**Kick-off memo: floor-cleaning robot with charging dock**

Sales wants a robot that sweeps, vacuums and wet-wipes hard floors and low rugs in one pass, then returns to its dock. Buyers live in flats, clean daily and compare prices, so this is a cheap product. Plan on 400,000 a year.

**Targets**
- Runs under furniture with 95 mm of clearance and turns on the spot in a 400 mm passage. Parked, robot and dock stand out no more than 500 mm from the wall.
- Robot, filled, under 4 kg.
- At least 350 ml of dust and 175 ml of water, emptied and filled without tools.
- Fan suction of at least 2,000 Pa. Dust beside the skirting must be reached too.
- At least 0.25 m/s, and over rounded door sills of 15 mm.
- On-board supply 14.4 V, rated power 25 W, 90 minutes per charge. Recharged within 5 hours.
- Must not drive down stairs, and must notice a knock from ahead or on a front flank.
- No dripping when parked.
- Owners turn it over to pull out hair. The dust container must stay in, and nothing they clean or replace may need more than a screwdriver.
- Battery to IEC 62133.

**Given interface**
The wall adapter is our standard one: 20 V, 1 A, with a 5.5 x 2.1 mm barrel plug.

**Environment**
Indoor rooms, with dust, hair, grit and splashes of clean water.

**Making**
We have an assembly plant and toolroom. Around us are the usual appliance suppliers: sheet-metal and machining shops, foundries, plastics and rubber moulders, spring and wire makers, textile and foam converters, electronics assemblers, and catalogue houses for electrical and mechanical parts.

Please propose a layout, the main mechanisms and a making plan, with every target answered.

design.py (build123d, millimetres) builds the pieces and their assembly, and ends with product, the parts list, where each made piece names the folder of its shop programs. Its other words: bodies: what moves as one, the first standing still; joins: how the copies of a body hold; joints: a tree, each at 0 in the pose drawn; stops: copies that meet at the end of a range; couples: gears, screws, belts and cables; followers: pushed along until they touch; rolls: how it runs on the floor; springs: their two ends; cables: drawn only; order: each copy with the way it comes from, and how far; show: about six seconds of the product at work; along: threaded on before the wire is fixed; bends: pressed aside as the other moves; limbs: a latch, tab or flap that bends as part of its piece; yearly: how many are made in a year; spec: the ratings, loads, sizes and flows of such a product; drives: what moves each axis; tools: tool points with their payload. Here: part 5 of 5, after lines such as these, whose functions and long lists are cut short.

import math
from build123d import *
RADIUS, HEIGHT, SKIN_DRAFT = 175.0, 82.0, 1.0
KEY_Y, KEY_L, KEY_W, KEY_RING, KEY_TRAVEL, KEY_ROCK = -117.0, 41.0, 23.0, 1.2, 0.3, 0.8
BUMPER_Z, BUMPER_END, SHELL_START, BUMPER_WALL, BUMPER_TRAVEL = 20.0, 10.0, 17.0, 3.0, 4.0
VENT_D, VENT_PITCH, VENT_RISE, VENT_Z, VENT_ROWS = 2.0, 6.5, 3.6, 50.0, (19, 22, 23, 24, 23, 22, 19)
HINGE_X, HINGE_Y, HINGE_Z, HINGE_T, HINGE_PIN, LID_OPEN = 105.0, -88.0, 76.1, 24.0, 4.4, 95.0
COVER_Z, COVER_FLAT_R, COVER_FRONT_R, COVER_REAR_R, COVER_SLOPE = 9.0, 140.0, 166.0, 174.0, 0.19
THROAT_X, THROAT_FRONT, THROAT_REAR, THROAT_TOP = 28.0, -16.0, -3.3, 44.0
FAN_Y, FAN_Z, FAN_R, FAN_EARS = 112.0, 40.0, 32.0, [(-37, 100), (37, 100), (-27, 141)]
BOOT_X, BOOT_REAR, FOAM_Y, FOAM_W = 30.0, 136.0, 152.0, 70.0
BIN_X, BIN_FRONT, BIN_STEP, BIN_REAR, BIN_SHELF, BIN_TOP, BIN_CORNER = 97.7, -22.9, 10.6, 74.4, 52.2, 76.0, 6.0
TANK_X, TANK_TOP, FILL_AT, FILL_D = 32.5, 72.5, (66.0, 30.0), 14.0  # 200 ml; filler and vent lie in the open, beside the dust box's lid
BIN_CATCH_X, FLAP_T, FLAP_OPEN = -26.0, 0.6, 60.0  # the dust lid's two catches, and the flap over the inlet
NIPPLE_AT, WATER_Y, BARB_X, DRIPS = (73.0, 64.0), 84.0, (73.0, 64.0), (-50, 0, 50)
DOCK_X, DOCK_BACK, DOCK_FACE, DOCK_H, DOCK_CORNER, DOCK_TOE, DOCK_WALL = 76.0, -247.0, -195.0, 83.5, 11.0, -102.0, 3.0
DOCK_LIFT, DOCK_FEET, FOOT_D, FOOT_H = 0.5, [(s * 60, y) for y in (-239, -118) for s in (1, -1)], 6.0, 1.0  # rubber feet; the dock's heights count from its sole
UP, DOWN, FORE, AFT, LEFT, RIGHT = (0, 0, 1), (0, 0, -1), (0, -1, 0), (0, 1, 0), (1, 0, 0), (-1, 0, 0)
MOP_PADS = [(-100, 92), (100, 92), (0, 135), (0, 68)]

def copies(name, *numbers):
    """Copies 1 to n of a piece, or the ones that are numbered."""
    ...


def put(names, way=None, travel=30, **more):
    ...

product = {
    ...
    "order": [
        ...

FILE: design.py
        {"group": "caster", "steps": [put("Caster fork-1"), put("Caster stem-1", DOWN, 25), put("Caster ring-1", in_place="opened"), put("Caster wheel-1", DOWN, 20), put("Caster pin-1", LEFT, 35), put("Caster clip-1", DOWN, 6)]},
        put("@caster", DOWN, 35),
        {"group": "mop", "steps": [put("Mop holder-1"), put("Magnet-2", UP, 5), put(copies("Hook-and-loop pad", len(MOP_PADS)), DOWN, 5), put("Mop cloth-1", DOWN, 5)]}, put("@mop", DOWN, 20),
        {"group": "dock", "steps": [put("Dock base-1"), put(copies("Dock contact", 2), UP, 10),
                                    {"group": "beacon", "steps": [put("Dock board-1"), put("Beacon baffle-1", AFT, 10), put(copies("Baffle screw", 2), FORE, 10)]}, put("@beacon", UP, 30),
                                    put("Dock shell-1", UP, 85), put("Dock window-1", AFT, 30), put([*copies("Dock screw", 2), *copies("Contact screw", 2)], DOWN, 80), put(copies("Dock foot", len(DOCK_FEET)), DOWN, 5)]},
        put("@dock", DOWN, 90),
    ],
    "show": [
        {"move": {"key": KEY_TRAVEL}, "seconds": 0.3}, {"move": {"key": 0, "roll": -150, "dock": 150}, "seconds": 1.2},
        {"move": {"roll": -90, "dock": 90, "left brush": 720, "right brush": 720, "roller": 1440, "fan": 1440}, "seconds": 2.2, "steady": True},
        {"move": {"bumper": BUMPER_TRAVEL}, "seconds": 0.3}, {"move": {"bumper": 0, "lid": LID_OPEN}, "seconds": 1.0}, {"move": {"handle": 90, "bin": 60}, "seconds": 1.0},
    ],
    # The mass is an estimate: 3 kg for the dry robot and 0.2 kg for the dock.
    "spec": {"grams": 3200, "size": [2 * RADIUS, RADIUS - DOCK_BACK, DOCK_LIFT + DOCK_H], "volts": 14.4, "watts": 25, "run_hours": 1.5, "flows": [
        {"of": "air", "in": [0, (THROAT_FRONT + THROAT_REAR) / 2, THROAT_TOP - 3], "out": [FAN_R / 2, FOAM_Y - 3, VENT_Z], "open": {"flap": FLAP_OPEN}},
        {"of": "water", "in": [*FILL_AT, BIN_SHELF], "out": [DRIPS[1], WATER_Y, COVER_Z], "bore": 1}]},
}
